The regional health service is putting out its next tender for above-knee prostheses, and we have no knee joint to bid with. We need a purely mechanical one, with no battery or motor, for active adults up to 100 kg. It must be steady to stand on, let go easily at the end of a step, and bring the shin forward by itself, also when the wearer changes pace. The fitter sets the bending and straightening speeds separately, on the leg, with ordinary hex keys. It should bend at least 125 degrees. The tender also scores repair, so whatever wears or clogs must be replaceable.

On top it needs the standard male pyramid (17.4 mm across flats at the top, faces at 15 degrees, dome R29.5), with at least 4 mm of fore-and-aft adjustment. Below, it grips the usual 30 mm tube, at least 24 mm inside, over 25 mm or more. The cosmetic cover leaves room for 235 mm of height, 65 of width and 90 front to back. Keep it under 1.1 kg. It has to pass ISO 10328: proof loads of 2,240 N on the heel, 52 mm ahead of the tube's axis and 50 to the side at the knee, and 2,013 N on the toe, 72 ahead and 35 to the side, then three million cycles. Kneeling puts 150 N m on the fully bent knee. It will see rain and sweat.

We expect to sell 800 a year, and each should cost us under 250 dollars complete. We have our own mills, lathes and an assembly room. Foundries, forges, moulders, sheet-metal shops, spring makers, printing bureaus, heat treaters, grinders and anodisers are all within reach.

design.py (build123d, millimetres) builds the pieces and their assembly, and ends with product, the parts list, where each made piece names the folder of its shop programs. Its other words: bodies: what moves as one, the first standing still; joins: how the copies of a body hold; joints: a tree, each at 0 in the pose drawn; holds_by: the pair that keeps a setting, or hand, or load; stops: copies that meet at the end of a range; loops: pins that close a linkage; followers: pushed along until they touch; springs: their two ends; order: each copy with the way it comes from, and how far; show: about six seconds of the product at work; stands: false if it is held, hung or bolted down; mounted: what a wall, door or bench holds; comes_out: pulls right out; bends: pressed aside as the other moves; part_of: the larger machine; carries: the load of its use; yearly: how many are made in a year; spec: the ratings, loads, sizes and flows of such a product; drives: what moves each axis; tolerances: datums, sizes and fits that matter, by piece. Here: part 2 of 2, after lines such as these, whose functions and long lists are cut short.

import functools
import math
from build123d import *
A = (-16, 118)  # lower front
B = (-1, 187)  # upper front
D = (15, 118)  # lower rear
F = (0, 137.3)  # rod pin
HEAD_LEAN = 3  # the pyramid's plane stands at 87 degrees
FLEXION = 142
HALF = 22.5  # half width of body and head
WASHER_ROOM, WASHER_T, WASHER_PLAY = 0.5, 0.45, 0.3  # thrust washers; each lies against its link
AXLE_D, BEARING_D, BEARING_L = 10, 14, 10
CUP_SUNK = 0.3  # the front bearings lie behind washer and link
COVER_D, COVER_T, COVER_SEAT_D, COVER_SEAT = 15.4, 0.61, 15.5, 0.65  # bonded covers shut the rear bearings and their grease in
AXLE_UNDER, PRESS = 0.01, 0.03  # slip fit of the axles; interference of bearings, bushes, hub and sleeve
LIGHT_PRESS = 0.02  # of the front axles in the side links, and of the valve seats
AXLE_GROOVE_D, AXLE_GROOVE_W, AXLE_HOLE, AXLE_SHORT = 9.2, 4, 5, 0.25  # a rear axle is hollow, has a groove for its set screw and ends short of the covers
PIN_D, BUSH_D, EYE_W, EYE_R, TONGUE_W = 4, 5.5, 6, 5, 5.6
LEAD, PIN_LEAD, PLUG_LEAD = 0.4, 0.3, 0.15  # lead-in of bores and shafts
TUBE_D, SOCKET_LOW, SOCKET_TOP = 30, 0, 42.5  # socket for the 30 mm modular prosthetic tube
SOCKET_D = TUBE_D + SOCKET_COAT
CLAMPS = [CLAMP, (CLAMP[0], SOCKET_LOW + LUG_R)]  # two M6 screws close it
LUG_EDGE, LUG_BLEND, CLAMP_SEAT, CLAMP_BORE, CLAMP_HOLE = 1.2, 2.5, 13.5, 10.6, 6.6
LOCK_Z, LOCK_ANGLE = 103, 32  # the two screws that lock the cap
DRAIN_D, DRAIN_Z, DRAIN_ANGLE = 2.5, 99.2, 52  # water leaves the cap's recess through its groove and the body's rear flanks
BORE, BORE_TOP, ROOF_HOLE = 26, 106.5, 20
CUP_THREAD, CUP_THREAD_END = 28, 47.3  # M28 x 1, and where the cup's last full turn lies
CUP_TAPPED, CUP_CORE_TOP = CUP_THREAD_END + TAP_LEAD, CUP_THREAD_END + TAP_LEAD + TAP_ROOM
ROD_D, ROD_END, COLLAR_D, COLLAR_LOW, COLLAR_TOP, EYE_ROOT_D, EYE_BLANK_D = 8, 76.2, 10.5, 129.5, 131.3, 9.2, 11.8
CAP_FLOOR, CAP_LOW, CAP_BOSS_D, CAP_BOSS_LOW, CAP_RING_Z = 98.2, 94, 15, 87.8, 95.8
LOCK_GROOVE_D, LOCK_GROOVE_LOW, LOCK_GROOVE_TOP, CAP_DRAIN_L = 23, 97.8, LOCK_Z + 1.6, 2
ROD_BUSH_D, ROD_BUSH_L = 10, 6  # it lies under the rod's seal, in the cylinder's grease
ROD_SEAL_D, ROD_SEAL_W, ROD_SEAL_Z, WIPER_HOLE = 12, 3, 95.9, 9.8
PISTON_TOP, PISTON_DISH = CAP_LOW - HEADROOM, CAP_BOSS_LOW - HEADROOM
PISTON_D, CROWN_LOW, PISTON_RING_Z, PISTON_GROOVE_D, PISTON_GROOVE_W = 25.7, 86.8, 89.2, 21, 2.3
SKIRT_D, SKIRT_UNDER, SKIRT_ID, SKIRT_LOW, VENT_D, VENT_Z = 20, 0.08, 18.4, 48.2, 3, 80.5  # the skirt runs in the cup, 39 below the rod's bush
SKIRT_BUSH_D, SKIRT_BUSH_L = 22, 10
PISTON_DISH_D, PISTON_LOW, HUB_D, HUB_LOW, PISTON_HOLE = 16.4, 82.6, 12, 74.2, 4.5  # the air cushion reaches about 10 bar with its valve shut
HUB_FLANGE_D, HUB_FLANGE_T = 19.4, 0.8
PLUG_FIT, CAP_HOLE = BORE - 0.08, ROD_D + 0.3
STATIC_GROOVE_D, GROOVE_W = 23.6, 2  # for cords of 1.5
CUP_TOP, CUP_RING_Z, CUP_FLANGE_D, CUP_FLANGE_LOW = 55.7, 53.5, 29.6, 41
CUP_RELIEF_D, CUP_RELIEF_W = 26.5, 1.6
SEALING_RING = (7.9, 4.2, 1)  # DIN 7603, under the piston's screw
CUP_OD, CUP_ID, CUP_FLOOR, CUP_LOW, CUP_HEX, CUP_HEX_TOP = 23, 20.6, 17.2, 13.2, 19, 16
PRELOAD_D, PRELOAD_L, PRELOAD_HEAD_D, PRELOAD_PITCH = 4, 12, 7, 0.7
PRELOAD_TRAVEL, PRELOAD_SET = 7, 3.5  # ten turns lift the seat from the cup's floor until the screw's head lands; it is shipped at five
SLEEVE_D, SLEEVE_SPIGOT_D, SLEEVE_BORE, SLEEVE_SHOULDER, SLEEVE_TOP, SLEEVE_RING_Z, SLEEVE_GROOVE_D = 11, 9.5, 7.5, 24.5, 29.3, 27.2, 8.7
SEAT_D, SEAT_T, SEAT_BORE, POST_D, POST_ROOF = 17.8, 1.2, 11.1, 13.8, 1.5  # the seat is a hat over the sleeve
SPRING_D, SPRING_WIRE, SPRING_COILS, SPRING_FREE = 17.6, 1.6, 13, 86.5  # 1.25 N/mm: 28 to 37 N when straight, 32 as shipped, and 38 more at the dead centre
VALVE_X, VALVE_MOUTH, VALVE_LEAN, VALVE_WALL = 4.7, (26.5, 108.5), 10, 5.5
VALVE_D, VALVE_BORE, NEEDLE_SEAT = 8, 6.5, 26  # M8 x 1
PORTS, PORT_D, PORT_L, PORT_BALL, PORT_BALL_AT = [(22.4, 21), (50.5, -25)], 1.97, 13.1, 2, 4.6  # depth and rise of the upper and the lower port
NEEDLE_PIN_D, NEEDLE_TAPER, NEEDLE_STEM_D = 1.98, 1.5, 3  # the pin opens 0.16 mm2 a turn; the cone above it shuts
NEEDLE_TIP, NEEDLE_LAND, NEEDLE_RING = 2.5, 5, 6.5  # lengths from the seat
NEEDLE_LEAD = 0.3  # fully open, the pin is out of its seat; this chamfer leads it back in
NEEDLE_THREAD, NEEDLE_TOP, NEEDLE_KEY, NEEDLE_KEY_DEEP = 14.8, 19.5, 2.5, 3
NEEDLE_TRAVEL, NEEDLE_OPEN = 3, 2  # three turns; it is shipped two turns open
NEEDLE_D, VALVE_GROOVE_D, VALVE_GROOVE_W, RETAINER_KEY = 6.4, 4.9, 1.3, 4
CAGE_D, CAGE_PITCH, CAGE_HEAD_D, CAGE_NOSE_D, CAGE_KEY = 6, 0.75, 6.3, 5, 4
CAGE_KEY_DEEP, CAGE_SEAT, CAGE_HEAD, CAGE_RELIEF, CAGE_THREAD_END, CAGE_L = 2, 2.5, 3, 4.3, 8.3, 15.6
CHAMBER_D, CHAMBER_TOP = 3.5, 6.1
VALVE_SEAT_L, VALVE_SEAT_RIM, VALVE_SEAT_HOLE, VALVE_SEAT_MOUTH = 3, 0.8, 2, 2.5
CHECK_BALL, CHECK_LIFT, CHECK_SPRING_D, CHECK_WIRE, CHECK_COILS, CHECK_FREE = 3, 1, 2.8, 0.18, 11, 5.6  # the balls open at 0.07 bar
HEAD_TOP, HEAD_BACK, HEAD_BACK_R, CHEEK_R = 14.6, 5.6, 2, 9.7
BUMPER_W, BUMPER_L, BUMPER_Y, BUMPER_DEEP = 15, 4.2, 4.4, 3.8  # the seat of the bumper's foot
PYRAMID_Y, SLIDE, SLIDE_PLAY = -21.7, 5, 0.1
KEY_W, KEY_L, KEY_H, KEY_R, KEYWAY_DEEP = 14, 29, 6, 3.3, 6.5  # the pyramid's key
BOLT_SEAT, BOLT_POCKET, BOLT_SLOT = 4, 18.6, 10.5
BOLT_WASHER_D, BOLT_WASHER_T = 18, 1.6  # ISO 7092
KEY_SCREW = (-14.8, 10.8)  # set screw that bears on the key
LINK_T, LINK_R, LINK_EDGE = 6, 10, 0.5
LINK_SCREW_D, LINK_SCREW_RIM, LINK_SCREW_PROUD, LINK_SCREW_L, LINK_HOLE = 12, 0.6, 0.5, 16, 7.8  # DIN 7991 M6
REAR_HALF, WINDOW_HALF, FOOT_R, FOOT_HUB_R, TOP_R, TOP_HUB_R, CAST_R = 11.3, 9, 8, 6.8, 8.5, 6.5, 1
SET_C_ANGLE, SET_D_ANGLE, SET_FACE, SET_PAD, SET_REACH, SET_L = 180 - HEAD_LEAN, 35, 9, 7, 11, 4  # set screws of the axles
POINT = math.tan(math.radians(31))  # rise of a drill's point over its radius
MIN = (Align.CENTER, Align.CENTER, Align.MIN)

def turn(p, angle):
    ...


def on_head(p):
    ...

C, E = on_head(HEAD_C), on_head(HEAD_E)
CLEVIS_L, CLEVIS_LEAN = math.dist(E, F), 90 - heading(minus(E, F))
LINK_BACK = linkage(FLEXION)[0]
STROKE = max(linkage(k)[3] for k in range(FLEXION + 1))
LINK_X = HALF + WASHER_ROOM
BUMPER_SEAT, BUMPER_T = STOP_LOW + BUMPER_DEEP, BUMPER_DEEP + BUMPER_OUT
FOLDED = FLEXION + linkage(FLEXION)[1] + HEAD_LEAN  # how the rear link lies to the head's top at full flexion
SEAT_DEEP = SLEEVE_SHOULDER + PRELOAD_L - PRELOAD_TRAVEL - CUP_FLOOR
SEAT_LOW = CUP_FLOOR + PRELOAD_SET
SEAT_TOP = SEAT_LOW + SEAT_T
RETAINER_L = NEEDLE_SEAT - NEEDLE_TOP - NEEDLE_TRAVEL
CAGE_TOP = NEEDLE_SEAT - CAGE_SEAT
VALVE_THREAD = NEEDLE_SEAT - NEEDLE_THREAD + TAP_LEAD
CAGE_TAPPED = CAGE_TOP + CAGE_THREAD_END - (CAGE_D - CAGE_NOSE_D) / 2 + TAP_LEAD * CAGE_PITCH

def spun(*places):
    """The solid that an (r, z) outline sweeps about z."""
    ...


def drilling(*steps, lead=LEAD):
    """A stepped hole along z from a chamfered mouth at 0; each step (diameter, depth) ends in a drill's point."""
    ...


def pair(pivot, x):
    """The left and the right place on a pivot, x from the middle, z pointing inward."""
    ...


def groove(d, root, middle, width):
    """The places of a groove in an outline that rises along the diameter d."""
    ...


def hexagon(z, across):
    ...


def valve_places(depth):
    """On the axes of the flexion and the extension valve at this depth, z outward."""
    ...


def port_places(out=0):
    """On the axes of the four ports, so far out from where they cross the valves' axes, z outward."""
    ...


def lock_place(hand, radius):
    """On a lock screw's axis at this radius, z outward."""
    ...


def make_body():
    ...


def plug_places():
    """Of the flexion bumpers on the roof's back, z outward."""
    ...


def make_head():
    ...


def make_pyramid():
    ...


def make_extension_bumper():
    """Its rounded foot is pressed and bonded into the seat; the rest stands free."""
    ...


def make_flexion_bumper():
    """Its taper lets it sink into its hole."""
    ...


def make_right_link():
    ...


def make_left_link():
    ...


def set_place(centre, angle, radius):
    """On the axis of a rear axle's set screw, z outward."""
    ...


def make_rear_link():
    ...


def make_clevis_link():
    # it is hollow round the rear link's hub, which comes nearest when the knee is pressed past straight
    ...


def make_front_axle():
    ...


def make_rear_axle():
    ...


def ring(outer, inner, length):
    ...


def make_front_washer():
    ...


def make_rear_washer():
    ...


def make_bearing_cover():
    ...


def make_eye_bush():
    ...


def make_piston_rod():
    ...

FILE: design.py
def piston_outline():
    """The turned shape: a thin skirt round the spring, and the crown that carries the seal."""
    r, skirt, bore, seat = PISTON_D / 2, (SKIRT_D - SKIRT_UNDER) / 2, SKIRT_ID / 2, PISTON_TOP - HUB_FLANGE_T
    return [(bore, SKIRT_LOW + PIN_LEAD), (bore + PIN_LEAD, SKIRT_LOW), (skirt - 0.2, SKIRT_LOW), (skirt, SKIRT_LOW + 0.6), (skirt, CROWN_LOW), (r - PIN_LEAD, CROWN_LOW), (r, CROWN_LOW + PIN_LEAD),
            *groove(PISTON_D, PISTON_GROOVE_D, PISTON_RING_Z, PISTON_GROOVE_W), (r, PISTON_TOP), (HUB_FLANGE_D / 2 + 0.1, PISTON_TOP), (HUB_FLANGE_D / 2 + 0.1, seat), (bore, seat)]


def make_piston():
    with BuildPart() as piston:
        add(spun(*piston_outline()))
        with Locations(Pos(0, 0, VENT_Z) * Rot(0, 90, 0)):
            Cylinder(VENT_D / 2, BORE, mode=Mode.SUBTRACT)
    return piston.part


def make_piston_hub():
    """Pressed and bonded into the piston: it takes the rod's end, and the spring bears on it."""
    r, hub, flange, seat = (SKIRT_ID + PRESS) / 2, HUB_D / 2, HUB_FLANGE_D / 2, PISTON_TOP - HUB_FLANGE_T
    return spun((PISTON_HOLE / 2, HUB_LOW), (hub - 1, HUB_LOW), (hub, HUB_LOW + 1), (hub, PISTON_LOW, CAST_R), (r - 0.2, PISTON_LOW), (r, PISTON_LOW + 0.6), (r, seat), (flange, seat),
                (flange, PISTON_TOP), (PISTON_DISH_D / 2, PISTON_TOP), (PISTON_DISH_D / 2, PISTON_DISH),
                (ROD_D / 2 + LEAD, PISTON_DISH), (ROD_D / 2, PISTON_DISH - LEAD), (ROD_D / 2, ROD_END), (PISTON_HOLE / 2, ROD_END))


def cap_outline():
    """The turned shape: the bush sits in the boss below, the seal with its wiper under the recess."""
    d, boss, bush, seat, seal = PLUG_FIT, CAP_BOSS_D / 2, ROD_BUSH_D / 2, CAP_BOSS_LOW + ROD_BUSH_L, groove(CAP_HOLE, ROD_SEAL_D, ROD_SEAL_Z, ROD_SEAL_W)
    return [(bush + LEAD, CAP_BOSS_LOW), (boss - LEAD, CAP_BOSS_LOW), (boss, CAP_BOSS_LOW + LEAD), (boss, CAP_LOW), (d / 2, CAP_LOW), *groove(d, STATIC_GROOVE_D, CAP_RING_Z, GROOVE_W),
            *groove(d, LOCK_GROOVE_D, (LOCK_GROOVE_LOW + LOCK_GROOVE_TOP) / 2, LOCK_GROOVE_TOP - LOCK_GROOVE_LOW),
            (d / 2, BORE_TOP - LEAD), (d / 2 - LEAD, BORE_TOP), (ROOF_HOLE / 2, BORE_TOP), (ROOF_HOLE / 2, CAP_FLOOR), (WIPER_HOLE / 2, CAP_FLOOR), (WIPER_HOLE / 2, seal[-1][1]),
            *seal[2::-1], (CAP_HOLE / 2, seat), (bush, seat), (bush, CAP_BOSS_LOW + LEAD)]


def make_cylinder_cap():
    with BuildPart() as cap:
        add(spun(*cap_outline()))
        for place in pair((0, DRAIN_Z), LOCK_GROOVE_D / 2):
            add(place * drilling((DRAIN_D, CAP_DRAIN_L), lead=0.05), mode=Mode.SUBTRACT)
    return cap.part


def cup_outline():
    """The turned shape: barrel, flange, thread and the nose that carries the seal and the skirt's bush."""
    nose, thread, relief, relief_top = PLUG_FIT, CUP_THREAD / 2, CUP_RELIEF_D / 2, SOCKET_TOP + CUP_RELIEF_W
    bush, seat, hole = SKIRT_BUSH_D / 2, CUP_TOP - SKIRT_BUSH_L, SLEEVE_SPIGOT_D / 2
    return [(hole, CUP_LOW), (CUP_HEX / 2, CUP_LOW), (CUP_OD / 2, CUP_LOW + 1), (CUP_OD / 2, CUP_FLANGE_LOW), (CUP_FLANGE_D / 2, CUP_FLANGE_LOW), (CUP_FLANGE_D / 2, SOCKET_TOP),
            (relief, SOCKET_TOP), (relief, relief_top), (thread, relief_top), (thread, CUP_THREAD_END), (nose / 2, CUP_THREAD_END + 1),
            *groove(nose, STATIC_GROOVE_D, CUP_RING_Z, GROOVE_W), (nose / 2, CUP_TOP - LEAD), (nose / 2 - LEAD, CUP_TOP),
            (bush + LEAD, CUP_TOP), (bush, CUP_TOP - LEAD), (bush, seat), (CUP_ID / 2, seat), (CUP_ID / 2, CUP_FLOOR), (hole, CUP_FLOOR)]


def make_spring_cup():
    with BuildPart() as cup:
        add(spun(*cup_outline()))
        with BuildSketch(Plane.XY.offset(CUP_HEX_TOP)):
            Circle(CUP_OD)
            RegularPolygon(CUP_HEX / 2, 6, major_radius=False, mode=Mode.SUBTRACT)
        extrude(amount=-CUP_HEX_TOP, mode=Mode.SUBTRACT)
    return cup.part


def make_preload_sleeve():
    """Pressed and bonded into the cup's floor; the screw's head lands on the shoulder inside."""
    r, spigot, bore = SLEEVE_D / 2, (SLEEVE_SPIGOT_D + PRESS) / 2, SLEEVE_BORE / 2
    return spun((bore, CUP_LOW), (spigot - 0.2, CUP_LOW), (spigot, CUP_LOW + 0.6), (spigot, CUP_FLOOR), (r, CUP_FLOOR), *groove(SLEEVE_D, SLEEVE_GROOVE_D, SLEEVE_RING_Z, GROOVE_W),
                (r, SLEEVE_TOP - LEAD), (r - LEAD, SLEEVE_TOP), (PRELOAD_D / 2, SLEEVE_TOP), (PRELOAD_D / 2, SLEEVE_SHOULDER), (bore, SLEEVE_SHOULDER))


def make_spring_seat():
    bore, post, roof = SEAT_BORE / 2, POST_D / 2, SEAT_LOW + SEAT_DEEP
    return spun((0, roof), (bore, roof), (bore, SEAT_LOW + 1), (bore + LEAD, SEAT_LOW), (SEAT_D / 2, SEAT_LOW), (SEAT_D / 2, SEAT_TOP),
                (post, SEAT_TOP), (post, roof + POST_ROOF - 1), (post - 0.6, roof + POST_ROOF), (0, roof + POST_ROOF))


def make_extension_spring():
    return ring(SPRING_D, SPRING_D - 2 * SPRING_WIRE, PISTON_LOW - SEAT_TOP)


# ---- Valves ----
def hex_socket(z, across, depth, way):
    """A key's socket in the face at z, drilled and then broached; way is +1 or -1 along z."""
    with BuildPart() as socket:
        with BuildSketch():
            RegularPolygon(across / 2, 6, major_radius=False)
        extrude(amount=depth)
        add(drilling((across, depth + 0.5), lead=0.25))
    return Pos(0, 0, z) * Rot(90 - 90 * way, 0, 0) * socket.part


def make_valve_needle():
    """z = 0 where its cone meets the seat."""
    taper, seat, pin, stem, land = math.tan(math.radians(NEEDLE_TAPER)), VALVE_SEAT_HOLE / 2, NEEDLE_PIN_D / 2, NEEDLE_STEM_D / 2, NEEDLE_D
    tip = pin - taper * (NEEDLE_TIP - NEEDLE_LEAD)
    with BuildPart() as needle:
        add(spun((0, -NEEDLE_TIP), (tip - NEEDLE_LEAD, -NEEDLE_TIP), (tip, NEEDLE_LEAD - NEEDLE_TIP), (pin, pin - seat),
                 (stem, stem - seat), (stem, NEEDLE_LAND), (land / 2 - 0.2, NEEDLE_LAND), (land / 2, NEEDLE_LAND + 0.2),
                 *groove(land, VALVE_GROOVE_D, NEEDLE_RING, VALVE_GROOVE_W), (land / 2, NEEDLE_THREAD - (VALVE_D - land) / 2), (VALVE_D / 2, NEEDLE_THREAD),
                 (VALVE_D / 2, NEEDLE_TOP - 0.6), (VALVE_D / 2 - 0.6, NEEDLE_TOP), (0, NEEDLE_TOP)))
        add(hex_socket(NEEDLE_TOP, NEEDLE_KEY, NEEDLE_KEY_DEEP, -1), mode=Mode.SUBTRACT)
    return needle.part


def make_needle_retainer():
    with BuildPart() as retainer:
        Cylinder(VALVE_D / 2, RETAINER_L, align=MIN)
        chamfer(retainer.edges().filter_by(GeomType.CIRCLE), 0.6)
        with BuildSketch():
            RegularPolygon(RETAINER_KEY / 2, 6, major_radius=False)
        extrude(amount=RETAINER_L, mode=Mode.SUBTRACT)
    return retainer.part

CHAMBER_TIP = CHAMBER_TOP - (CHAMBER_D - VALVE_SEAT_HOLE) / 2 * POINT


def cage_outline():
    """The turned shape, z = 0 on top: the needle shuts the upper edge of its air hole, the extension valve's ball the lower."""
    head, thread, nose, hole, key = CAGE_HEAD_D / 2, CAGE_D / 2, CAGE_NOSE_D / 2, VALVE_SEAT_HOLE / 2, CAGE_KEY / 2
    places = [(CHAMBER_D / 2, CAGE_L), (nose, CAGE_L), (nose, CAGE_THREAD_END), (thread, CAGE_THREAD_END - thread + nose), (thread, CAGE_RELIEF), (nose, CAGE_RELIEF), (nose, CAGE_HEAD),
              (head, CAGE_HEAD), (head, 0), (key, 0), (key, CAGE_SEAT), (hole, CAGE_SEAT), (hole, CHAMBER_TIP), (CHAMBER_D / 2, CHAMBER_TOP)]
    return [(r, -depth) for r, depth in places]


def make_valve_cage():
    with BuildPart() as cage:
        add(spun(*cage_outline()))
        extrude(hexagon(0, CAGE_KEY), -CAGE_KEY_DEEP, mode=Mode.SUBTRACT)
    return cage.part


def make_valve_seat():
    """It shuts ball and spring into the cage, and the flexion valve's ball sits in its cone; z = 0 on its shoulder."""
    r, rim, hole, mouth = (CHAMBER_D + LIGHT_PRESS) / 2, CAGE_NOSE_D / 2, VALVE_SEAT_HOLE / 2, VALVE_SEAT_MOUTH / 2
    return spun((hole, -VALVE_SEAT_RIM), (rim, -VALVE_SEAT_RIM), (rim, 0), (r, 0), (r, VALVE_SEAT_L - 0.5), (r - 0.1, VALVE_SEAT_L), (mouth, VALVE_SEAT_L), (hole, VALVE_SEAT_L - mouth + hole))


# depths of the seat's face, of the two check balls where they shut, and of the cone on which the flexion ball's spring stands
CHECK_FLOOR = CAGE_TOP + CAGE_L - VALVE_SEAT_L
FLEXION_BALL = CHECK_FLOOR - CHECK_BALL / math.sqrt(2) + VALVE_SEAT_MOUTH / 2
EXTENSION_BALL = CAGE_TOP + CHAMBER_TIP + math.sqrt(CHECK_BALL ** 2 - VALVE_SEAT_HOLE ** 2) / 2
CHECK_ROOF = CAGE_TOP + CHAMBER_TOP - (CHAMBER_D - CHECK_SPRING_D) / 2 * POINT
CHECK_SPRING_L = FLEXION_BALL - CHECK_ROOF - math.sqrt(CHECK_BALL ** 2 - (CHECK_SPRING_D - 2 * CHECK_WIRE) ** 2) / 2


def make_check_spring():
    return ring(CHECK_SPRING_D, CHECK_SPRING_D - 2 * CHECK_WIRE, CHECK_SPRING_L)


# ---- Standard parts ----
def cap_screw(d, length, head_d, key):
    """ISO 4762."""
    with BuildPart() as screw:
        add(spun((0, -length), (d / 2 - 0.5, -length), (d / 2, 0.5 - length), (d / 2, 0), (head_d / 2, 0), (head_d / 2, d, d / 10), (0, d)))
        extrude(hexagon(d, key), -0.55 * d, mode=Mode.SUBTRACT)
    return screw.part


def knurled_screw(d, length, head_d, key):
    """ISO 4762, with a straight knurl on its head."""
    with BuildPart() as screw:
        add(cap_screw(d, length, head_d, key))
        with BuildSketch():
            with PolarLocations(head_d / 2 + 0.06 * d, 48):
                Circle(0.07 * d)
        extrude(amount=0.88 * d, mode=Mode.SUBTRACT)
    return screw.part


def set_screw(d, length):
    """ISO 4026."""
    with BuildPart() as screw:
        add(spun((0, -length), (0.38 * d, -length), (d / 2, 0.12 * d - length), (d / 2, -0.08 * d), (0.42 * d, 0), (0, 0)))
        extrude(hexagon(0, d / 2), -0.39 * min(length, 3 * d), mode=Mode.SUBTRACT)
    return screw.part


def link_screw():
    """DIN 7991 M6; z = 0 on top of the head."""
    r = LINK_SCREW_D / 2
    with BuildPart() as screw:
        add(spun((0, -LINK_SCREW_L), (2.4, -LINK_SCREW_L), (3, 0.6 - LINK_SCREW_L), (3, 3 - r - LINK_SCREW_RIM), (r, -LINK_SCREW_RIM), (r, 0, 0.3), (0, 0)))
        extrude(hexagon(0, 4), -2.5, mode=Mode.SUBTRACT)
    return screw.part


def o_ring(bore, cord):
    with BuildPart() as seal:
        Torus((bore + cord) / 2, cord / 2)
    return seal.part


def ball(d):
    with BuildPart() as sphere:
        Sphere(d / 2)
    return sphere.part


def piston_seal():
    """A narrow, double-acting pneumatic seal, which springs in its waist; drawn as free, z = 0 in its middle."""
    root, bore, half = PISTON_GROOVE_D / 2, BORE / 2, PISTON_GROOVE_W / 2 - 0.1
    lower = [(root - 0.1, -0.7), (root + 0.5, -half), (root + 1.1, -0.3), (bore - 0.8, -half), (bore + 0.2, -0.3)]
    return spun(*lower, *[(r, -z) for r, z in lower[::-1]])


def rod_seal():
    """Two lips face the air, and a wiper stands out of the groove; drawn as free, z = 0 in the groove's middle."""
    rod, root, half = ROD_D / 2, ROD_SEAL_D / 2, ROD_SEAL_W / 2
    return spun((rod - 0.15, 0.2 - half), (rod + 0.5, 0.2 - half), (rod + 1, -0.2), (root - 0.5, 0.2 - half), (root + 0.15, 0.2 - half), (root - 0.1, half),
                (rod + 0.75, half), (rod + 0.2, half + 1.3), (rod - 0.15, half + 1.3), (rod + 0.3, 0.5))


BEARING_NEEDLE, BEARING_N, BEARING_WALL = 1.5, 24, 0.5  # HN1010: needles without a cage


def make_bearing_cup():
    with BuildPart() as cup:
        Cylinder(BEARING_D / 2, BEARING_L)
        fillet(cup.edges().filter_by(GeomType.CIRCLE), 0.8 * BEARING_WALL)  # drawn and rolled over
        Cylinder(BEARING_D / 2 - BEARING_WALL, BEARING_L - 2 * BEARING_WALL, mode=Mode.SUBTRACT)
        Cylinder(AXLE_D / 2 + 0.2 * BEARING_NEEDLE, BEARING_L, mode=Mode.SUBTRACT)  # the lips keep the needles in
    return Pos(0, 0, BEARING_L / 2) * cup.part


def make_bearing_needles():
    middle, length = (AXLE_D + BEARING_NEEDLE) / 2, BEARING_L - 2 * BEARING_WALL - 0.2
    with BuildPart() as needles:
        Cylinder(middle + 0.2 * BEARING_NEEDLE, length)
        Cylinder(middle - 0.2 * BEARING_NEEDLE, length, mode=Mode.SUBTRACT)
        with PolarLocations(middle, BEARING_N):
            Cylinder(BEARING_NEEDLE / 2 - 0.01, length)
    return Pos(0, 0, BEARING_L / 2) * needles.part


DOWEL_D = 4.008  # diameter, the middle of 4 m6
DOWEL_L = 12  # length over all
DOWEL_C = 0.63  # length of the lead chamfer, 15 degrees


def make_dowel_pin():
    with BuildPart() as pin:
        with Locations((0, 0, DOWEL_C)):
            Cylinder(DOWEL_D / 2, DOWEL_L - DOWEL_C, align=(Align.CENTER, Align.CENTER, Align.MIN))
        fillet(pin.edges().sort_by(Axis.Z)[-1], 0.08 * DOWEL_D)  # the end that is struck
        Cone(DOWEL_D / 2 - DOWEL_C * math.tan(math.radians(15)), DOWEL_D / 2, DOWEL_C, align=(Align.CENTER, Align.CENTER, Align.MIN))  # the lead
    return pin.part


def split_ring(outer, inner, length, gap):
    with BuildPart() as band:
        add(ring(outer, inner, length))
        with Locations((0, -outer / 2, 0)):
            Box(gap, outer, 3 * length, mode=Mode.SUBTRACT)
    return band.part


HEAD = Pos(0, *B) * Rot(-HEAD_LEAN, 0, 0)
CROWN = HEAD * Pos(0, PYRAMID_Y, 0)
ACROSS = Rot(0, 90, 0)


if __name__ == "__main__":
    front_axle, rear_axle, front_washer, rear_washer = make_front_axle(), make_rear_axle(), make_front_washer(), make_rear_washer()
    bearing_cup, bearing_needles, bearing_cover = make_bearing_cup(), make_bearing_needles(), make_bearing_cover()
    end_screw, axle_screw, lock_screw, pin, eye_bush = link_screw(), set_screw(4, SET_L), set_screw(3, 12), make_dowel_pin(), make_eye_bush()
    clamp_screw = knurled_screw(6, 25, 10, 5)
    needle, retainer, cage, valve_seat, check_spring = make_valve_needle(), make_needle_retainer(), make_valve_cage(), make_valve_seat(), make_check_spring()
    valve_seal, bore_seal, check_ball, port_ball, flexion_bumper = o_ring(4.5, 1), o_ring(23, 1.5), ball(CHECK_BALL), ball(PORT_BALL), make_flexion_bumper()
    front, rear = HALF - CUP_SUNK, HALF - COVER_SEAT
    assembly = Compound(children=[
        Pos(0, 0, 0) * make_body(),  # Body-1
        HEAD * make_head(),  # Head-1
        CROWN * Pos(0, 0, HEAD_TOP) * make_pyramid(),  # Pyramid-1
        CROWN * Pos(0, 0, BOLT_SEAT - BOLT_WASHER_T) * ring(BOLT_WASHER_D, BOLT_SLOT, BOLT_WASHER_T),  # Pyramid washer-1
        CROWN * Pos(0, 0, BOLT_SEAT - BOLT_WASHER_T) * Rot(180, 0, 0) * knurled_screw(10, 25, 16, 8),  # Pyramid bolt-1
        HEAD * Pos(KEY_W / 2 + 12, *KEY_SCREW) * ACROSS * set_screw(5, 12),  # Key screw-1
        HEAD * Pos(0, BUMPER_Y, BUMPER_SEAT) * make_extension_bumper(),  # Extension bumper-1
        *[HEAD * place * flexion_bumper for place in plug_places()],  # Flexion bumper
        Pos(LINK_X, *A) * make_right_link(),  # Right link-1
        Pos(-LINK_X, *A) * make_left_link(),  # Left link-1
        *[Pos(0, *pivot) * ACROSS * front_axle for pivot in (A, B)],  # Front axle
        *[place * Rot(180, 0, 0) * end_screw for pivot in (A, B) for place in pair(pivot, LINK_X + LINK_T + LINK_SCREW_PROUD)],  # Link screw
        *[place * front_washer for pivot in (A, B) for place in pair(pivot, LINK_X)],  # Front washer
        *[place * bearing_cup for pivot in (A, B) for place in pair(pivot, front)],  # Front bearing cup
        *[place * bearing_needles for pivot in (A, B) for place in pair(pivot, front)],  # Front bearing needles
        Pos(0, *D) * make_rear_link(),  # Rear link-1
        *[Pos(0, *pivot) * ACROSS * rear_axle for pivot in (D, C)],  # Rear axle
        *[set_place(pivot, angle, AXLE_GROOVE_D / 2 + SET_L) * axle_screw for pivot, angle in ((D, SET_D_ANGLE), (C, SET_C_ANGLE))],  # Axle set screw
        *[place * rear_washer for pivot in (D, C) for place in pair(pivot, REAR_HALF + WASHER_T)],  # Rear washer
        *[place * bearing_cup for pivot in (D, C) for place in pair(pivot, rear)],  # Rear bearing cup
        *[place * bearing_needles for pivot in (D, C) for place in pair(pivot, rear)],  # Rear bearing needles
        *[place * bearing_cover for pivot in (D, C) for place in pair(pivot, rear + COVER_T)],  # Bearing cover
        Pos(0, *F) * Rot(-CLEVIS_LEAN, 0, 0) * make_clevis_link(),  # Clevis link-1
        *[Pos(-DOWEL_L / 2, *pivot) * ACROSS * pin for pivot in (F, E)],  # Clevis pin
        *[Pos(0, *pivot) * ACROSS * eye_bush for pivot in (F, E)],  # Eye bush
        Pos(0, 0, 0) * make_piston_rod(),  # Piston rod-1
        Pos(0, 0, 0) * make_piston(),  # Piston-1
        Pos(0, 0, 0) * make_piston_hub(),  # Piston hub-1
        Pos(0, 0, HUB_LOW - SEALING_RING[2]) * ring(*SEALING_RING),  # Sealing ring-1
        Pos(0, 0, HUB_LOW - SEALING_RING[2]) * Rot(180, 0, 0) * cap_screw(4, 12, 7, 3),  # Piston screw-1
        Pos(0, 0, PISTON_RING_Z) * piston_seal(),  # Piston seal-1
        Pos(0, 0, 0) * make_cylinder_cap(),  # Cylinder cap-1
        Pos(0, 0, CAP_BOSS_LOW) * Rot(0, 0, 90) * split_ring(ROD_BUSH_D, ROD_D, ROD_BUSH_L, 0.2),  # Rod bush-1
        Pos(0, 0, ROD_SEAL_Z) * rod_seal(),  # Rod seal-1
        *[Pos(0, 0, z) * bore_seal for z in (CAP_RING_Z, CUP_RING_Z)],  # Bore seal
        *[lock_place(hand, LOCK_GROOVE_D / 2 + 12) * lock_screw for hand in (-1, 1)],  # Cap lock screw
        Pos(0, 0, 0) * make_spring_cup(),  # Spring cup-1
        Pos(0, 0, CUP_TOP - SKIRT_BUSH_L) * Rot(0, 0, 90) * split_ring(SKIRT_BUSH_D, SKIRT_D, SKIRT_BUSH_L, 0.2),  # Skirt bush-1
        Pos(0, 0, 0) * make_preload_sleeve(),  # Preload sleeve-1
        Pos(0, 0, 0) * make_spring_seat(),  # Spring seat-1
        Pos(0, 0, SLEEVE_RING_Z) * o_ring(8, 1.5),  # Seat seal-1
        Pos(0, 0, SEAT_LOW + SEAT_DEEP - PRELOAD_L) * Rot(180, 0, 0) * cap_screw(PRELOAD_D, PRELOAD_L, PRELOAD_HEAD_D, 3),  # Preload screw-1
        Pos(0, 0, SEAT_TOP) * make_extension_spring(),  # Extension spring-1
        *[place * needle for place in valve_places(NEEDLE_SEAT - NEEDLE_OPEN)],  # Valve needle
        *[place * valve_seal for place in valve_places(NEEDLE_SEAT - NEEDLE_OPEN - NEEDLE_RING)],  # Valve seal
        *[place * retainer for place in valve_places(RETAINER_L)],  # Needle retainer
        *[place * cage for place in valve_places(CAGE_TOP)],  # Valve cage
        *[place * valve_seat for place in valve_places(CAGE_TOP + CAGE_L)],  # Valve seat
        valve_places(FLEXION_BALL)[0] * check_ball,  # Check ball-1
        valve_places(EXTENSION_BALL)[1] * check_ball,  # Check ball-2
        valve_places(CHECK_ROOF + CHECK_SPRING_L)[0] * check_spring,  # Check spring-1
        valve_places(CHECK_FLOOR)[1] * check_spring,  # Check spring-2
        *[place * port_ball for place in port_places(PORT_BALL_AT)],  # Port ball
        *[Pos(-CLAMP_SEAT, *place) * Rot(0, -90, 0) * clamp_screw for place in CLAMPS],  # Clamp screw
    ])


def copies(name, *numbers):
    return [f"{name}-{n}" for n in numbers]


def made(folder, material, finish, **more):
    return {"folder": folder, "material": material, "finish": finish, **more}


def thread(male, d, pitch, start, end):
    return {"male": male, "d": d, "pitch": pitch, "from": list(start), "to": list(end)}


def on_head_3d(x, y, z):
    return [x, *on_head((y, z))]


def in_valve(which, depth):
    return list(valve_places(depth)[which].position)


VALVE_UP, VALVE_DOWN = ([0, *turn(way, -VALVE_LEAN)] for way in ((0, 1), (0, -1)))
ALLOY, BLACK, SILVER = "aluminium 7075-T6", "#171b1c anodised aluminium", "silver anodised aluminium"
X_AXIS, BENDS = [1, 0, 0], [-1, 0, 0]
LEFT, RIGHT, UP, DOWN, BEHIND = [-1, 0, 0], [1, 0, 0], [0, 0, 1], [0, 0, -1], [0, 1, 0]
HEAD_UP, HEAD_DOWN, HEAD_REAR, HEAD_FRONT = ([0, *turn(way, -HEAD_LEAN)] for way in ((0, 1), (0, -1), (1, 0), (-1, 0)))
BEARING = "full complement drawn cup needle bearing HN1010, 10 x 14 x 10, packed with water-resistant grease"
BUSH = {"material": "mild steel strip with sintered bronze and PTFE lining", "finish": "tin-plated steel"}
LOWER_ROOM, UPPER_ROOM = [0, BORE / 2 - 2, CUP_TOP + 5], [0, BORE / 2 - 2, (PISTON_TOP + CAP_LOW) / 2]
SEAT_TRAVEL = [-PRELOAD_SET, PRELOAD_TRAVEL - PRELOAD_SET]
PRELOAD_RANGE = [360 * lift / PRELOAD_PITCH for lift in (SLEEVE_SHOULDER - SEAT_LOW - SEAT_DEEP, SEAT_TRAVEL[1])]
KNEE_RANGE = FLEXION - LINK_BACK  # the head turns this far on the side links, which lean back by the rest


def put(names, way, travel):
    return {"put": [names] if isinstance(names, str) else names, "from": way, "travel": travel}


def stretched(name):
    # a ring is stretched over its piece, or folded into its bore
    return {"put": [name], "in_place": "opened"}


def bearings(kind, first):
    return [put([f"{kind} bearing cup-{first + k}", f"{kind} bearing needles-{first + k}"], way, 15) for k, way in enumerate((LEFT, RIGHT))]


product = {
    "name": "Four-bar pneumatic prosthetic knee",
    "yearly": 800,
    "part_of": "above-knee prosthesis",
    "stands": False,
    "mounted": ["Body-1"],
    "pieces": {
        "Body": made("body", ALLOY, BLACK, threads=[
            thread(False, CUP_THREAD, 1, (0, 0, SOCKET_TOP), (0, 0, CUP_TAPPED)),
            *[thread(False, VALVE_D, 1, in_valve(k, 0), in_valve(k, VALVE_THREAD)) for k in (0, 1)],
            *[thread(False, CAGE_D, CAGE_PITCH, in_valve(k, CAGE_TOP + CAGE_HEAD), in_valve(k, CAGE_TAPPED)) for k in (0, 1)]]),
        "Head": made("head", ALLOY, BLACK),
        "Pyramid": made("pyramid", "stainless steel 420", "stainless steel"),  # quenched and tempered
        "Right link": made("right_link", ALLOY, SILVER),
        "Left link": made("left_link", ALLOY, SILVER),
        "Rear link": made("rear_link", "stainless steel 420", "#85816f stainless steel"),  # investment cast, quenched and tempered
        "Clevis link": made("clevis_link", ALLOY, SILVER),
        "Front axle": made("front_axle", "bearing steel 100Cr6", "ground steel"),  # the usual steel of induction hardened shafts
        "Rear axle": made("rear_axle", "case-hardening steel 16MnCr5", "ground steel"),
        "Front washer": made("front_washer", "phosphor bronze", "bronze"),
        "Rear washer": made("rear_washer", "phosphor bronze", "bronze"),
        "Bearing cover": made("bearing_cover", "stainless steel 304", "stainless steel"),
        "Eye bush": made("eye_bush", "phosphor bronze", "bronze"),
        "Piston rod": made("piston_rod", "stainless steel 420", "stainless steel"),
        "Piston": made("piston", "aluminium 6061-T6", "grey anodised aluminium"),
        "Piston hub": made("piston_hub", ALLOY, "aluminium"),
        "Cylinder cap": made("cylinder_cap", "aluminium 6061-T6", SILVER),
        "Spring cup": made("spring_cup", "aluminium 6061-T6", "aluminium", threads=[thread(True, CUP_THREAD, 1, (0, 0, CUP_THREAD_END), (0, 0, SOCKET_TOP + CUP_RELIEF_W))]),
        "Preload sleeve": made("preload_sleeve", "brass C360", "brass"),
        "Spring seat": made("spring_seat", "aluminium 6061-T6", "aluminium"),
        "Extension spring": made("extension_spring", "spring steel", "steel"),  # shot peened; 370 to 750 MPa in walking
        "Valve needle": made("valve_needle", "brass C360", "brass", threads=[thread(True, VALVE_D, 1, (0, 0, NEEDLE_THREAD), (0, 0, NEEDLE_TOP))]),
        "Needle retainer": made("needle_retainer", "brass C360", "brass", threads=[thread(True, VALVE_D, 1, (0, 0, 0), (0, 0, RETAINER_L))]),
        "Valve cage": made("valve_cage", "brass C360", "brass", threads=[thread(True, CAGE_D, CAGE_PITCH, (0, 0, -CAGE_THREAD_END), (0, 0, -CAGE_RELIEF))]),
        "Valve seat": made("valve_seat", "brass C360", "brass"),
        "Check spring": made("check_spring", "stainless steel 304", "stainless steel"),
        "Extension bumper": made("extension_bumper", "TPU", "#171b1c rubber"),  # 64 Shore D
        "Flexion bumper": made("flexion_bumper", "rubber NBR", "black rubber"),  # 90 Shore A
        **{f"{kind} bearing cup": {"bought": BEARING, "material": "case-hardened sheet steel", "finish": "bright steel", "grams": 1.8} for kind in ("Front", "Rear")},
        **{f"{kind} bearing needles": {"bought": BEARING, "material": "bearing steel 100Cr6 needles", "finish": "bright steel", "grams": 2.8} for kind in ("Front", "Rear")},
        "Rod bush": {"bought": "wrapped composite bush 8 x 10 x 6", **BUSH, "grams": 1.3},
        "Skirt bush": {"bought": "wrapped composite bush 20 x 22 x 10", **BUSH, "grams": 4.7},
        "Clevis pin": {"bought": "hardened dowel pin 4 m6 x 12, steel, ISO 8734", "material": "hardened steel, 60 HRC", "finish": "ground steel", "grams": 1.18},
        "Link screw": {"bought": "countersunk socket screw DIN 7991 M6x16, A2", "material": "stainless steel A2", "finish": "stainless steel", "grams": 4,
                       "threads": [thread(True, 6, 1, (0, 0, 3 - LINK_SCREW_D / 2 - LINK_SCREW_RIM), (0, 0, -LINK_SCREW_L))]},
        "Pyramid bolt": {"bought": "knurled socket cap screw M10 x 25, class 10.9", "material": "alloy steel", "finish": "nickel steel", "grams": 26,
                         "threads": [thread(True, 10, 1.5, (0, 0, -1), (0, 0, -25))]},
        "Pyramid washer": {"bought": "small hardened washer 10.5 x 18 x 1.6, ISO 7092", "material": "steel", "finish": "blackened steel", "grams": 2.1},
        "Clamp screw": {"bought": "knurled socket cap screw M6 x 25, class 12.9", "material": "alloy steel", "finish": "blackened steel", "grams": 7.5,
                        "threads": [thread(True, 6, 1, (0, 0, -1), (0, 0, -25))]},
        "Sealing ring": {"bought": "flat sealing ring DIN 7603 4 x 8 x 1, aluminium, for M4", "material": "soft aluminium", "finish": "aluminium", "grams": 0.1},
        "Piston screw": {"bought": "ISO4762 M4x12"},
        "Key screw": {"bought": "ISO4026 M5x12", "finish": "blackened steel"},
        "Axle set screw": {"bought": "ISO4026 M4x4", "material": "stainless steel A2", "finish": "stainless steel"},
        "Cap lock screw": {"bought": "ISO4026 M3x12", "material": "stainless steel A2", "finish": "stainless steel"},
        "Preload screw": {"bought": "socket cap screw M4 x 12, A2, with a nylon locking patch along its thread, DIN 267-28", "material": "stainless steel A2", "finish": "stainless steel", "grams": 2,
                          "threads": [thread(True, PRELOAD_D, PRELOAD_PITCH, (0, 0, 0), (0, 0, -PRELOAD_L))]},
        "Piston seal": {"bought": "low-friction pneumatic piston seal 26 x 21 x 2.1, double-acting, 12 bar", "material": "rubber NBR", "finish": "black rubber", "grams": 0.4},
        "Rod seal": {"bought": "low-friction pneumatic rod seal with wiper lip 8 x 12 x 3, 12 bar", "material": "rubber NBR", "finish": "black rubber", "grams": 0.2},
        "Bore seal": {"bought": "ORING 23x1.5", "material": "rubber NBR"},
        "Seat seal": {"bought": "ORING 8x1.5", "material": "rubber NBR"},
        "Valve seal": {"bought": "ORING 4.5x1", "material": "rubber NBR"},
        "Check ball": {"bought": "BALL 3", "material": "stainless steel 440C", "finish": "stainless steel"},
        "Port ball": {"bought": "BALL 2", "material": "stainless steel 440C", "finish": "stainless steel"},
    },
    "bodies": {
        "shin": ["Body-1"],
        "side links": ["Right link-1", "Left link-1", *copies("Front axle", 1, 2), *[c for name in ("Link screw", "Front washer", "Front bearing needles") for c in copies(name, 1, 2, 3, 4)]],
        "head": ["Head-1", "Key screw-1", "Extension bumper-1", *copies("Flexion bumper", 1, 2), *copies("Front bearing cup", 3, 4), *copies("Rear bearing cup", 3, 4), *copies("Bearing cover", 3, 4), "Eye bush-2"],
        "pyramid": ["Pyramid-1", "Pyramid washer-1", "Pyramid bolt-1"],
        "rear link": ["Rear link-1", *copies("Rear axle", 1, 2), *copies("Axle set screw", 1, 2), *copies("Rear washer", 1, 2, 3, 4), *copies("Rear bearing needles", 1, 2, 3, 4)],
        "clevis link": ["Clevis link-1", *copies("Clevis pin", 1, 2)],
        "piston": ["Piston rod-1", "Eye bush-1", "Piston-1", "Piston hub-1", "Sealing ring-1", "Piston screw-1", "Piston seal-1"],
        "preload screw": ["Preload screw-1"],
        "spring seat": ["Spring seat-1"],
        "flexion needle": ["Valve needle-1", "Valve seal-1"],
        "extension needle": ["Valve needle-2", "Valve seal-2"],
        "flexion ball": ["Check ball-1"],
        "extension ball": ["Check ball-2"],
    },
    "joins": [
        *[[f"{kind} bearing cup-{n}", "Body-1" if n < 3 else "Head-1", "press"] for kind in ("Front", "Rear") for n in (1, 2, 3, 4)],
        *[[name, "Clevis link-1", "press"] for name in copies("Clevis pin", 1, 2)],
        *[[link, axle, "press"] for link in ("Right link-1", "Left link-1") for axle in copies("Front axle", 1, 2)],
        *[[name, "Body-1", "press"] for name in copies("Port ball", 1, 2, 3, 4)],
        *[[f"Valve seat-{n}", f"Valve cage-{n}", "press"] for n in (1, 2)],
        ["Piston hub-1", "Piston-1", "press"], ["Skirt bush-1", "Spring cup-1", "press"], ["Preload sleeve-1", "Spring cup-1", "press"], ["Extension bumper-1", "Head-1", "press"],
        ["Eye bush-1", "Piston rod-1", "press"], ["Eye bush-2", "Head-1", "press"], ["Rod bush-1", "Cylinder cap-1", "press"],
        *[[name, "Head-1", "glue"] for name in copies("Flexion bumper", 1, 2)],
        *[[f"Bearing cover-{n}", "Body-1" if n < 3 else "Head-1", "glue"] for n in (1, 2, 3, 4)],
        # medium threadlocker, which a key undoes again; the fitter locks the pyramid's and the clamp's screws
        *[[f"Link screw-{n}", f"Front axle-{(n + 1) // 2}", "glue"] for n in (1, 2, 3, 4)],
        *[[name, "Rear link-1", "glue"] for name in copies("Axle set screw", 1, 2)],
        *[[name, "Body-1", "glue"] for name in (*copies("Needle retainer", 1, 2), *copies("Valve cage", 1, 2), *copies("Cap lock screw", 1, 2))],
        ["Piston screw-1", "Piston rod-1", "glue"],
    ],
    "joints": [
        {"name": "lower front pivot", "type": "hinge", "on": "shin", "moves": "side links", "at": [0, *A], "axis": BENDS},
        # the whole knee bends 142 degrees, this pivot 121 of them; the spring holds it straight and, past 105, seated
        {"name": "knee", "type": "hinge", "on": "side links", "moves": "head", "at": [0, *B], "axis": BENDS, "range": [0, KNEE_RANGE], "holds_by": "load"},
        {"name": "lower rear pivot", "type": "hinge", "on": "shin", "moves": "rear link", "at": [0, *D], "axis": X_AXIS},
        {"name": "crank pin", "type": "hinge", "on": "head", "moves": "clevis link", "at": [0, *E], "axis": X_AXIS},
        {"name": "piston", "type": "slide", "on": "shin", "moves": "piston", "at": [0, 0, CAP_FLOOR], "axis": DOWN},
        # it slides once the bolt and the key's set screw are slackened
        {"name": "pyramid slide", "type": "slide", "on": "head", "moves": "pyramid", "at": on_head_3d(0, PYRAMID_Y, HEAD_TOP), "axis": HEAD_REAR,
         "range": [-SLIDE / 2, SLIDE / 2], "holds_by": ["Pyramid-1", "Head-1"]},
        *[{"name": f"{way} valve", "type": "screw", "on": "shin", "moves": f"{way} needle", "at": in_valve(k, 0), "axis": VALVE_UP, "pitch": 1,
           "range": [-360 * NEEDLE_OPEN, 360 * (NEEDLE_TRAVEL - NEEDLE_OPEN)], "holds_by": [f"Valve seal-{k + 1}", "Body-1"]} for k, way in enumerate(("flexion", "extension"))],
        # its patch keeps the setting; backed off five turns, it leaves the seat on the cup's floor
        {"name": "preload", "type": "screw", "on": "shin", "moves": "preload screw", "at": [0, 0, CUP_FLOOR], "axis": UP, "pitch": PRELOAD_PITCH,
         "range": PRELOAD_RANGE, "holds_by": ["Preload screw-1", "Spring seat-1"], "comes_out": True},
        {"name": "seat", "type": "slide", "on": "shin", "moves": "spring seat", "at": [0, 0, SEAT_LOW], "axis": UP, "range": SEAT_TRAVEL},
        # the air lifts each ball against its spring, which ends its travel
        {"name": "flexion check", "type": "slide", "on": "shin", "moves": "flexion ball", "at": in_valve(0, FLEXION_BALL), "axis": VALVE_UP, "range": [0, CHECK_LIFT], "holds_by": "load"},
        {"name": "extension check", "type": "slide", "on": "shin", "moves": "extension ball", "at": in_valve(1, EXTENSION_BALL), "axis": VALVE_DOWN, "range": [0, CHECK_LIFT], "holds_by": "load"},
    ],
    "drives": [],  # passive: the wearer's thigh swings it
    "loops": [
        {"between": ["head", "rear link"], "at": [0, *C], "axis": X_AXIS},
        {"between": ["clevis link", "piston"], "at": [0, *F], "axis": X_AXIS},
    ],
    "followers": [{"joint": "seat", "between": ["Spring seat-1", "Preload screw-1"], "toward": -1}],
    "stops": [
        # the bumper ends the swing and carries the wearer; under more than a step its lug lands flat on the same ledge
        {"joint": "knee", "at": 0, "between": ["Extension bumper-1", "Rear link-1"]},
        {"joint": "knee", "at": KNEE_RANGE, "between": ["Head-1", "Rear link-1"]},
        {"joint": "preload", "at": PRELOAD_RANGE[1], "between": ["Preload screw-1", "Preload sleeve-1"]},
        *[{"joint": "pyramid slide", "at": end, "between": ["Pyramid-1", "Head-1"]} for end in (-SLIDE / 2, SLIDE / 2)],
    ],
    "bends": [[name, "Rear link-1"] for name in copies("Flexion bumper", 1, 2)],
    "springs": [
        {"copy": "Extension spring-1", "from": ["spring seat", [0, 0, SEAT_TOP]], "to": ["piston", [0, 0, PISTON_LOW]]},
        {"copy": "Check spring-1", "from": ["flexion ball", in_valve(0, CHECK_ROOF + CHECK_SPRING_L)], "to": ["shin", in_valve(0, CHECK_ROOF)]},
        {"copy": "Check spring-2", "from": ["shin", in_valve(1, CHECK_FLOOR)], "to": ["extension ball", in_valve(1, CHECK_FLOOR - CHECK_SPRING_L)]},
    ],
    "order": [
        {"put": ["Body-1"]},
        *[put(copies("Port ball", 2 * k + 1, 2 * k + 2), [0, *turn((1, 0), -VALVE_LEAN - rise)], 5) for k, (_, rise) in enumerate(PORTS)],
        *[step for n, inside in ((1, ("spring", "ball")), (2, ("ball", "spring"))) for step in (
            {"group": f"cage {n}", "steps": [{"put": [f"Valve cage-{n}"]}, *[put(f"Check {name}-{n}", VALVE_DOWN, 12) for name in inside], put(f"Valve seat-{n}", VALVE_DOWN, 5)]},
            put(f"@cage {n}", VALVE_UP, 40))],
        *[step for n in (1, 2) for step in ({"group": f"needle {n}", "steps": [{"put": [f"Valve needle-{n}"]}, stretched(f"Valve seal-{n}")]}, put(f"@needle {n}", VALVE_UP, 30))],
        put(copies("Needle retainer", 1, 2), VALVE_UP, 8),
        *bearings("Front", 1), *bearings("Rear", 1),
        {"group": "rod", "steps": [{"put": ["Piston rod-1"]}, put("Eye bush-1", RIGHT, 10)]},
        {"group": "piston", "steps": [{"put": ["Piston-1"]}, put("Piston hub-1", UP, 20), stretched("Piston seal-1")]},
        {"group": "cylinder", "steps": [{"put": ["Cylinder cap-1"]}, put("Rod bush-1", DOWN, 10), stretched("Rod seal-1"), stretched("Bore seal-1"),
                                        put("@rod", UP, 30), put("@piston", DOWN, 18), put("Sealing ring-1", DOWN, 30), put("Piston screw-1", DOWN, 40)]},
        put("@cylinder", DOWN, 148),
        *[put(f"Cap lock screw-{n}", [*turn((0, -1), hand * LOCK_ANGLE), 0], 16) for n, hand in ((1, -1), (2, 1))],
        {"group": "sleeve", "steps": [{"put": ["Preload sleeve-1"]}, stretched("Seat seal-1"), put("Preload screw-1", DOWN, 22)]},
        {"group": "cup", "steps": [{"put": ["Spring cup-1"]}, put("@sleeve", UP, 45), put("Skirt bush-1", UP, 12), stretched("Bore seal-2"), put("Spring seat-1", UP, 38), put("Extension spring-1", UP, 38)]},
        put("@cup", DOWN, 88),
        put("Rear link-1", UP, 40), put(copies("Rear washer", 1, 2), UP, 20), put("Rear axle-1", RIGHT, 48), put("Bearing cover-1", LEFT, 3), put("Bearing cover-2", RIGHT, 3),
        put("Axle set screw-1", [0, *turn((1, 0), SET_D_ANGLE)], 8),
        put("Clevis link-1", BEHIND, 40), put("Clevis pin-1", RIGHT, 30),

        {"group": "head", "steps": [{"put": ["Head-1"]}, *bearings("Front", 3), *bearings("Rear", 3),
                                    {"put": ["Eye bush-2"], "path": [[EYE_W + 1, 0, 0], [0, 20, 0]]}, put(copies("Flexion bumper", 1, 2), [0, *turn((-1, 0), FOLDED - HEAD_LEAN)], 6), put("Extension bumper-1", HEAD_DOWN, 6),
                                    put("Pyramid-1", HEAD_UP, 10), put("Pyramid washer-1", HEAD_DOWN, 20), put("Pyramid bolt-1", HEAD_DOWN, 45), put("Key screw-1", RIGHT, 18)]},
        put("@head", UP, 35), put(copies("Rear washer", 3, 4), BEHIND, 25), put("Rear axle-2", RIGHT, 48), put("Bearing cover-3", LEFT, 3), put("Bearing cover-4", RIGHT, 3),
        put("Axle set screw-2", HEAD_FRONT, 45),
        put("Clevis pin-2", RIGHT, 30),
        put(copies("Front axle", 1, 2), RIGHT, 52),
        put(copies("Front washer", 1, 3), LEFT, 6), put(copies("Front washer", 2, 4), RIGHT, 6),
        put("Left link-1", LEFT, 10), put(copies("Link screw", 1, 3), LEFT, 20),
        put("Right link-1", RIGHT, 10), put(copies("Link screw", 2, 4), RIGHT, 20),
        put(copies("Clamp screw", 1, 2), LEFT, 32),
    ],
    "show": [{"move": {"knee": 72}, "seconds": 0.7}, {"move": {"knee": 0}, "seconds": 0.7}, {"move": {"knee": 72}, "seconds": 0.7}, {"move": {"knee": 0}, "seconds": 0.7},
             {"move": {"knee": KNEE_RANGE}, "seconds": 1.7}, {"move": {"knee": 0}, "seconds": 1.5}],
    "carries": [{"on": ["Pyramid-1"], "newtons": 1000}],
    # once anodised, the socket is a slip fit on the tube
    "tolerances": {"Body": {"features": [{"at": [0, 0, (SOCKET_LOW + SOCKET_TOP) / 2], "d": SOCKET_D, "size": [-0.025, 0]}]}},
    "spec": {
        "size": [58, None, 224], "grams": 995,
        # proof loads of ISO 10328 for a wearer of 100 kg, on the heel and on the toe, with their offsets at the knee
        "loads": [{"on": "Pyramid-1", "newtons": 2240, "way": DOWN, "at": [50, -52, 224]}, {"on": "Pyramid-1", "newtons": 2013, "way": DOWN, "at": [35, -72, 224]},
                  {"joint": "knee", "newton_metres": 150},  # kneeling on the flexion stop
                  {"in": "Body-1", "bar": 10}],  # the air with a valve shut
        "work": [{"drive": "knee", "by": "foot", "out": "piston", "travel": STROKE}],  # the wearer's thigh swings it
        "flows": [{"of": "air", "bar": 10, "in": ends[0], "out": ends[1], "open": {f"{way} valve": 360 * (NEEDLE_TRAVEL - NEEDLE_OPEN), f"{way} check": CHECK_LIFT},
                   "shut": {f"{way} valve": -360 * NEEDLE_OPEN, f"{way} check": CHECK_LIFT}}
                  for way, ends in (("flexion", (LOWER_ROOM, UPPER_ROOM)), ("extension", (UPPER_ROOM, LOWER_ROOM)))],
    },
}
